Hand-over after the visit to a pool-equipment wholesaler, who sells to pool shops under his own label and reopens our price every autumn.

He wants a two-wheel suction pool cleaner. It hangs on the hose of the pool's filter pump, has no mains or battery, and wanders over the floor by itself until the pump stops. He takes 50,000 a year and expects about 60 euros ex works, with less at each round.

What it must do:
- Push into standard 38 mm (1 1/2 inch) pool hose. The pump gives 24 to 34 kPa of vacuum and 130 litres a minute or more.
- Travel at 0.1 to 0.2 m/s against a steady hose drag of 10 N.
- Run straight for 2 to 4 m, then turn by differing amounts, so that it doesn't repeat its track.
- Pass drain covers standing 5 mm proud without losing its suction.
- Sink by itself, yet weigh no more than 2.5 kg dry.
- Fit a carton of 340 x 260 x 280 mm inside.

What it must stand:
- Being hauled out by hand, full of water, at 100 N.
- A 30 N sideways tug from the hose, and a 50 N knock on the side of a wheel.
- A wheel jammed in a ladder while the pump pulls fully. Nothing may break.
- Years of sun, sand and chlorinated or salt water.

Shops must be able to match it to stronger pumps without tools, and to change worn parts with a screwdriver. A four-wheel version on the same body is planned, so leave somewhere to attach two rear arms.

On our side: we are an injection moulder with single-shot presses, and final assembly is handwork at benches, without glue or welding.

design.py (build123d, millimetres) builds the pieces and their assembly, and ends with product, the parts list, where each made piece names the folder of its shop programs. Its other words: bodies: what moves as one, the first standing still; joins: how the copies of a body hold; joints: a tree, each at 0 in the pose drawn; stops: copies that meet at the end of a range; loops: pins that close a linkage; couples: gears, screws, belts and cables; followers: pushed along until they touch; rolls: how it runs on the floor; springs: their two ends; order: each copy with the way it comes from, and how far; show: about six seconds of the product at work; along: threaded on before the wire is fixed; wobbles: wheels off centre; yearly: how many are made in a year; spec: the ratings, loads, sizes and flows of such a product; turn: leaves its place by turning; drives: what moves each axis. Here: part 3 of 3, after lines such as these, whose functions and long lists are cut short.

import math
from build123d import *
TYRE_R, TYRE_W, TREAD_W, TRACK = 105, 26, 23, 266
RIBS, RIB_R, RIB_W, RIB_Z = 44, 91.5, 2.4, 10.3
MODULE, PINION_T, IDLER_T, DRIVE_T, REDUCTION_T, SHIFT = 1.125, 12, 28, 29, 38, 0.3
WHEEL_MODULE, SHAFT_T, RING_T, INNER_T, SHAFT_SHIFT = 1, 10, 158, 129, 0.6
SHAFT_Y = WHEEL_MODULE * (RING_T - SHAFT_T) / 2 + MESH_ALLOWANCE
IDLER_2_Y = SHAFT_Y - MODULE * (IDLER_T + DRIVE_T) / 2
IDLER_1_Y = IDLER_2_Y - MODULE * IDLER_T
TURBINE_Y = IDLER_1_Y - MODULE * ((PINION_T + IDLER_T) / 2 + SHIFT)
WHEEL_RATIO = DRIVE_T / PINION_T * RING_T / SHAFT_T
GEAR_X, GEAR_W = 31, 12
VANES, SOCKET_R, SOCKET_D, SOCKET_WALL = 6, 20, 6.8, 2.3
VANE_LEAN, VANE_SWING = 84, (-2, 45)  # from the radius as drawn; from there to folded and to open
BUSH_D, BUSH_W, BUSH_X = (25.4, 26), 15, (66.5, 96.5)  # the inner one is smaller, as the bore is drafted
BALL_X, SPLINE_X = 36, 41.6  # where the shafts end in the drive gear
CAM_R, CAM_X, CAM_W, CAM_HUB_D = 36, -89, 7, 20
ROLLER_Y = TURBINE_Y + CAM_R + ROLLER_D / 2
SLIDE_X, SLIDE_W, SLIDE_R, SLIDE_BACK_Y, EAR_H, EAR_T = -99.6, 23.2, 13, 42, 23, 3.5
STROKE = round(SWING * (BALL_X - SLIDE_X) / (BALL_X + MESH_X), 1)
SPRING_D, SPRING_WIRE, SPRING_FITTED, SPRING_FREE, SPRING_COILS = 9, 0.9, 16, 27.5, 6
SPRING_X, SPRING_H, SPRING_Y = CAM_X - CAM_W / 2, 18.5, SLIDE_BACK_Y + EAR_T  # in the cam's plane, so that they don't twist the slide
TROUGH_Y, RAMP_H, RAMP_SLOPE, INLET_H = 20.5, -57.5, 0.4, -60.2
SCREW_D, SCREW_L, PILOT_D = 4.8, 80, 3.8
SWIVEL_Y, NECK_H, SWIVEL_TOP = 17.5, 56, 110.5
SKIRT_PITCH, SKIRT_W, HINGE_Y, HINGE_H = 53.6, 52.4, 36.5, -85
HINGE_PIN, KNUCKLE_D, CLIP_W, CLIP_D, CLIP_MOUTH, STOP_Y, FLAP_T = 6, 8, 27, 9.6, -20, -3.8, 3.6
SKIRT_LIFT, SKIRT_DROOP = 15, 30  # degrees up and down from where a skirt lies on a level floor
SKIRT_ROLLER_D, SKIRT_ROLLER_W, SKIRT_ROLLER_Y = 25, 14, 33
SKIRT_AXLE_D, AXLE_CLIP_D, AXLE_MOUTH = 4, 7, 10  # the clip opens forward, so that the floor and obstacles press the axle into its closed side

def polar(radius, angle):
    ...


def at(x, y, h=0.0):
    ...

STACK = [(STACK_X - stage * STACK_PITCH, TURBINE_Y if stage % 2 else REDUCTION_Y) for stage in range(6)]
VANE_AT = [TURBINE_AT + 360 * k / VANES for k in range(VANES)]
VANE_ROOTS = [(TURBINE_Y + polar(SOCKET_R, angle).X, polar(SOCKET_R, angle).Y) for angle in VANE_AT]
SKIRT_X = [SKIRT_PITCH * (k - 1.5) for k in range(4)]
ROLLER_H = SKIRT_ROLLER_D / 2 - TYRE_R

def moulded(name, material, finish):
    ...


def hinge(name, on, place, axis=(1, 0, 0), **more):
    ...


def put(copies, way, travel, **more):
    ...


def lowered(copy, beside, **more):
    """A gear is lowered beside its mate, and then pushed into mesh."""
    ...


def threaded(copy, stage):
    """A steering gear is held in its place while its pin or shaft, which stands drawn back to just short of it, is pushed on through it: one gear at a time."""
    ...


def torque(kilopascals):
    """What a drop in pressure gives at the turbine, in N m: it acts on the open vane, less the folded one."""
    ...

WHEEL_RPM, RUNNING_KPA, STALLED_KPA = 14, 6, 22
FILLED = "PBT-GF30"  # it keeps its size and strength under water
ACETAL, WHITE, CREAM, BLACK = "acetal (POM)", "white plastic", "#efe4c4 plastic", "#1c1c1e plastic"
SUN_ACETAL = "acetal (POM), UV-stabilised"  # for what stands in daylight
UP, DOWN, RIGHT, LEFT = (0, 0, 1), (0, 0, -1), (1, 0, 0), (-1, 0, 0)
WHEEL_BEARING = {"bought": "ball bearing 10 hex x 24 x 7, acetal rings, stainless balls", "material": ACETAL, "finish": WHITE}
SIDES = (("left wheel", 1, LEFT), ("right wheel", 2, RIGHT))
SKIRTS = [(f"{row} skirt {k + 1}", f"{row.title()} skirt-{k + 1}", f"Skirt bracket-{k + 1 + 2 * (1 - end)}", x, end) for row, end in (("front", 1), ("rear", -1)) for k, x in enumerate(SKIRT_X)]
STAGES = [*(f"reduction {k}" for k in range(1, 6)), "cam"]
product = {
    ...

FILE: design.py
    "pieces": {
        **moulded("Chassis", "ASA", BLACK), **moulded("Shroud", "ASA", "#e2e0ea plastic"), **moulded("Handle", "ASA", "#12459c plastic"), **moulded("Throat", "ABS", BLACK),
        **moulded("Swivel cone", SUN_ACETAL, WHITE), **moulded("Swivel washer", SUN_ACETAL, "#2a6fc0 plastic"), **moulded("Swivel ring", SUN_ACETAL, WHITE),
        **moulded("Turbine hub", ACETAL, CREAM), **moulded("Vane", ACETAL, CREAM), **moulded("Shaft retainer", ACETAL, CREAM),
        **moulded("Idler", ACETAL, WHITE), **moulded("Drive gear", ACETAL, WHITE), **moulded("Reduction gear", ACETAL, WHITE), **moulded("Cam", ACETAL, WHITE),
        **moulded("Right shaft", FILLED, BLACK), **moulded("Left shaft", FILLED, BLACK),
        **moulded("Inner shaft bearing", ACETAL, WHITE), **moulded("Outer shaft bearing", ACETAL, WHITE),
        **moulded("Slide", ACETAL, WHITE), **moulded("Cam roller", ACETAL, WHITE), **moulded("Stub axle", FILLED, "#b02a22 plastic"),
        **moulded("Wheel", SUN_ACETAL, "#4c4c4e plastic"), **moulded("Tyre", "TPU", "#2261ad plastic"), **moulded("Trim", "ASA", "#e2e0ea plastic"), **moulded("Wheel clip", SUN_ACETAL, "#e2e0ea plastic"),
        **moulded("Skirt bracket", ACETAL, BLACK), **moulded("Front skirt", ACETAL, BLACK), **moulded("Rear skirt", ACETAL, BLACK), **moulded("Skirt roller", ACETAL, BLACK),
        "Turbine shaft": {"folder": "turbine_shaft", "material": "stainless steel 316", "finish": "stainless steel"},
        "Gear pin": {"folder": "gear_pin", "material": "stainless steel 316", "finish": "stainless steel"},
        "Spring": {"folder": "spring", "material": "stainless steel 316", "finish": "stainless steel"},
        "Screw": {"bought": f"TAPPING {SCREW_D}x{SCREW_L}", "material": "stainless steel 316", "finish": "stainless steel"},
        "Bearing inner ring": {**WHEEL_BEARING, "grams": 1},
        "Bearing outer ring": {**WHEEL_BEARING, "grams": 3},
    },
    "bodies": {
        "frame": ["Chassis-1"],
        "turbine": ["Turbine hub-1"],
        **{f"vane {k}": [f"Vane-{k}"] for k in range(1, VANES + 1)},
        "idler 1": ["Idler-1"], "idler 2": ["Idler-2"],
        "drive shaft": ["Drive gear-1", "Right shaft-1"],
        "left shaft": ["Left shaft-1"],
        **{name: [f"Reduction gear-{k + 1}"] + ["Cam-1"] * (name == "cam") for k, name in enumerate(STAGES)},
        "slide": ["Slide-1"], "cam roller": ["Cam roller-1"],
        **{name: [f"Wheel-{k}", f"Tyre-{k}", f"Trim-{k}", f"Bearing outer ring-{2 * k - 1}", f"Bearing outer ring-{2 * k}"] for name, k, _ in SIDES},
        "swivel": ["Swivel cone-1", "Swivel ring-1"],
        **{name: [copy] for name, copy, *_ in SKIRTS},
        **{f"skirt roller {k}": [f"Skirt roller-{k}"] for k in range(1, 5)},
    },
    "joins": [
        ["Throat-1", "Chassis-1", "snap"], ["Shaft retainer-1", "Chassis-1", "snap"], ["Swivel ring-1", "Swivel cone-1", "snap"],  # the hose cone spreads the slit ring as it is pushed on by hand
        ["Inner shaft bearing-1", "Chassis-1", "press"], ["Outer shaft bearing-1", "Chassis-1", "press"],
        *(join for k in (1, 2) for join in ([f"Stub axle-{k}", "Chassis-1", "snap"], [f"Wheel clip-{k}", f"Stub axle-{k}", "snap"],
                                            [f"Trim-{k}", f"Wheel-{k}", "snap"], [f"Tyre-{k}", f"Wheel-{k}", "snap"])),  # the whole tyre is stretched until its lips drop behind the ribs
        # no press fit holds alone: the shaft bearings are shut in by shaft and shroud, the wheel bearings by the axle's collar and the clip
        *([f"Bearing outer ring-{k}", f"Wheel-{(k + 1) // 2}", "press"] for k in range(1, 5)),
        *([copy, bracket, "snap"] for _, copy, bracket, *_ in SKIRTS), *([f"Skirt roller-{k}", f"Front skirt-{k}", "snap"] for k in range(1, 5)),
    ],
    "joints": [
        hinge("turbine", "frame", at(0, TURBINE_Y)),
        *(hinge(f"vane {k + 1}", "turbine", at(0, y, h), range=list(VANE_SWING), after={"turbine": 10 - VANE_AT[k]}, holds_by="load") for k, (y, h) in enumerate(VANE_ROOTS)),
        hinge("idler 1", "frame", at(GEAR_X + GEAR_W / 2, IDLER_1_Y)),
        hinge("idler 2", "frame", at(GEAR_X + GEAR_W / 2, IDLER_2_Y)),
        hinge("drive shaft", "frame", at(BUSH_X[1], SHAFT_Y)),
        {"name": "left shaft", "type": "ball", "on": "drive shaft", "moves": "left shaft", "at": at(BALL_X, SHAFT_Y), "axis": [1, 0, 0], "range": {"tilt": [-1.7, 1.7], "lean": [-1.7, 1.7], "turn": [-1, 1]}},
        *(hinge(name, "frame", at(x, y)) for name, (x, y) in zip(STAGES, STACK)),
        {"name": "slide", "type": "slide", "on": "frame", "moves": "slide", "at": at(SLIDE_X, SHAFT_Y), "axis": [0, -1, 0], "range": [0, STROKE]},
        hinge("cam roller", "slide", at(CAM_X - CAM_W / 2, ROLLER_Y)),
        *(hinge(name, "frame", at(way[0] * TRACK / 2, 0)) for name, _, way in SIDES),
        hinge("swivel", "frame", at(0, SWIVEL_Y, NECK_H), UP),
        *(hinge(name, "frame", at(x, end * HINGE_Y, HINGE_H), (end, 0, 0), range=[-SKIRT_DROOP, SKIRT_LIFT], holds_by="load", lifted=True) for name, _, _, x, end in SKIRTS),
        *(hinge(f"skirt roller {k + 1}", f"front skirt {k + 1}", at(x, HINGE_Y + SKIRT_ROLLER_Y, ROLLER_H)) for k, x in enumerate(SKIRT_X)),
    ],
    # On their upper stops the skirts prop the body, 7 to 8 degrees off upright; the other row then droops and stays on the floor, so that the suction holds.
    "stops": [{"joint": name, "at": end, "between": [copy, bracket]} for name, copy, bracket, *_ in SKIRTS for end in (-SKIRT_DROOP, SKIRT_LIFT)]
             + [{"joint": "slide", "at": STROKE, "between": ["Slide-1", "Chassis-1"]}],
    "loops": [{"between": ["slide", "left shaft"], "type": "slot", "at": at(SLIDE_X, SHAFT_Y), "axis": list(UP), "along": list(RIGHT)}],
    "couples": [
        {"follows": "idler 1", "drive": "turbine", "ratio": -PINION_T / IDLER_T, "between": ["Idler-1", "Turbine hub-1"]},
        {"follows": "idler 2", "drive": "idler 1", "ratio": -1, "between": ["Idler-2", "Idler-1"]},
        {"follows": "drive shaft", "drive": "idler 2", "ratio": -IDLER_T / DRIVE_T, "between": ["Drive gear-1", "Idler-2"]},
        {"follows": "right wheel", "drive": "drive shaft", "ratio": SHAFT_T / RING_T, "between": ["Wheel-2", "Right shaft-1"]},
        # forward only: with the slide back, the pinion drives the inner gear instead, at -SHAFT_T / INNER_T
        {"follows": "left wheel", "drive": "drive shaft", "ratio": SHAFT_T / RING_T, "between": ["Wheel-1", "Left shaft-1"]},
        *({"follows": name, "drive": (["turbine"] + STAGES)[k], "ratio": -PINION_T / REDUCTION_T, "between": [f"Reduction gear-{k + 1}", f"Reduction gear-{k}" if k else "Turbine hub-1"]} for k, name in enumerate(STAGES)),
    ],
    "followers": [{"joint": "slide", "between": ["Cam roller-1", "Cam-1"], "toward": 1}],
    "springs": [{"copy": f"Spring-{k}", "from": ["slide", at(SPRING_X, SPRING_Y, way * SPRING_H)], "to": ["frame", at(SPRING_X, SPRING_Y + SPRING_FITTED, way * SPRING_H)]} for k, way in ((1, 1), (2, -1))],
    # There are no electrics: the pool pump's suction of 24 to 34 kPa is the supply, and the turbine is the only motor.
    "drives": [{"joint": "turbine", "by": ["Chassis-1", "Turbine hub-1"], "rated": torque(RUNNING_KPA), "peak": torque(STALLED_KPA), "speed": round(6 * WHEEL_RPM * WHEEL_RATIO)}],
    "rolls": {"along": [0, 1, 0], "wheels": [["left wheel", "Tyre-1"], ["right wheel", "Tyre-2"], *([f"skirt roller {k}", f"Skirt roller-{k}"] for k in range(1, 5))],
              "driven_by": "right wheel", "wobbles": True},  # each tyre rides over its lug once a turn
    "spec": {
        "grams": 2200,
        "size": [303, 210, 236],
        # hauled out with a full hose by its handle, tugged by the hose, knocked on a tyre, propped on one skirt, climbing a wall, and stalled on a jammed wheel
        "loads": [{"on": "Handle-1", "newtons": 100, "way": list(UP), "at": at(0, -78, 122)}, {"on": "Swivel cone-1", "newtons": 30, "way": [0, -1, 0], "at": at(0, SWIVEL_Y, SWIVEL_TOP - 10)},
                  {"on": "Tyre-1", "newtons": 50, "way": list(RIGHT), "at": at(-(TRACK + TYRE_W) / 2, 0, RIB_R - 3)}, {"joint": "rear skirt 2", "newtons": 25},
                  *({"joint": name, "newton_metres": 1.2} for name, *_ in SIDES), {"joint": "right wheel", "newton_metres": round(torque(STALLED_KPA) * WHEEL_RATIO)}],
        "flows": [{"of": "water", "bar": 0.34, "in": at(0, 3, INLET_H + 3), "out": at(0, SWIVEL_Y, SWIVEL_TOP - 3), "bore": 8}],
    },
    "order": [
        {"put": ["Chassis-1"]},
        put("Stub axle-1", LEFT, 20), put("Stub axle-2", RIGHT, 20),
        {"group": "rotor", "steps": [{"put": ["Turbine hub-1"]}, put([f"Vane-{k}" for k in range(1, VANES + 1)], RIGHT, 75)]},
        put("@rotor", UP, 70), put("Turbine shaft-1", RIGHT, 225),
        *(step for k in (1, 2) for step in (lowered(f"Idler-{k}", (0, 2.8, 0)), put(f"Gear pin-{k}", RIGHT, 85))),
        put("Inner shaft bearing-1", RIGHT, 50), lowered("Drive gear-1", (-GEAR_W - 1, 0, 0)), put("Right shaft-1", RIGHT, 75), put("Outer shaft bearing-1", RIGHT, 40),
        put("Gear pin-3", LEFT, 85), *(threaded(f"Reduction gear-{stage + 1}", stage) for stage in (4, 2, 0, 1, 3)),
        {"group": "cam", "steps": [{"put": ["Cam-1"]}, put("Reduction gear-6", RIGHT, 10)]},
        threaded("@cam", 5), put("Shaft retainer-1", UP, 20),
        put("Left shaft-1", LEFT, 160),
        {"group": "slide", "steps": [{"put": ["Slide-1"]}, put("Cam roller-1", RIGHT, 15), put(["Spring-1", "Spring-2"], (0, 1, 0), 12)]},
        # with the cam turned to a notch, the roller passes its edge freely, and the rails' ramps take up the springs
        put("@slide", LEFT, 50),
        {"group": "top", "steps": [{"put": ["Shroud-1"]}, put("Swivel cone-1", DOWN, 115), put("Swivel washer-1", UP, 60), put("Swivel ring-1", UP, 60)]},
        put("@top", UP, 60), put("Screw-3", UP, 115), put("Handle-1", UP, 55), put(["Screw-1", "Screw-2"], UP, 105),
        *({"group": name, "steps": [{"put": [bracket]}, put(copy, (0, -end * polar(1, CLIP_MOUTH).X, -polar(1, CLIP_MOUTH).Y), 15), *([put(copy.replace("Front skirt", "Skirt roller"), (0, *tuple(polar(1, AXLE_MOUTH))[:2]), 26)] if end > 0 else [])]} for name, copy, bracket, _, end in SKIRTS),
        *({"put": [f"@{name}"], "path": [[-x, 0, 0], [0, 0, -60]]} for name, _, _, x, _ in SKIRTS if abs(x) > SKIRT_PITCH),
        *(put(f"@{name}", DOWN, 60) for name, _, _, x, _ in SKIRTS if abs(x) < SKIRT_PITCH),
        put("Throat-1", DOWN, 65),
        *(step for name, k, way in SIDES for step in (
            {"group": name, "steps": [{"put": [f"Wheel-{k}"]}, put([f"Bearing inner ring-{2 * k - 1}", f"Bearing outer ring-{2 * k - 1}"], (-way[0], 0, 0), 12),
                                      put([f"Bearing inner ring-{2 * k}", f"Bearing outer ring-{2 * k}"], way, 12), put(f"Tyre-{k}", way, 35), put(f"Trim-{k}", way, 15)]},
            put(f"@{name}", way, 40), put(f"Wheel clip-{k}", way, 35))),
    ],
    "show": [{"move": {"turbine": round(6 * WHEEL_RPM * WHEEL_RATIO * k), **moves}, "seconds": 1, "steady": True} for k, moves in enumerate((
        {"swivel": 45},
        {"swivel": 90, "front skirt 2": SKIRT_LIFT, "front skirt 3": 8},
        {"swivel": 45, "front skirt 2": 0, "front skirt 3": 0, "rear skirt 2": SKIRT_LIFT, "rear skirt 3": 8},
        {"swivel": -45, "rear skirt 2": 0, "rear skirt 3": 0, "front skirt 1": 10, "front skirt 4": SKIRT_LIFT},
        {"swivel": -90, "front skirt 1": 0, "front skirt 4": 0, "rear skirt 1": 10, "rear skirt 4": SKIRT_LIFT},
        {"swivel": 0, "rear skirt 1": 0, "rear skirt 4": 0},
    ), 1)],
}
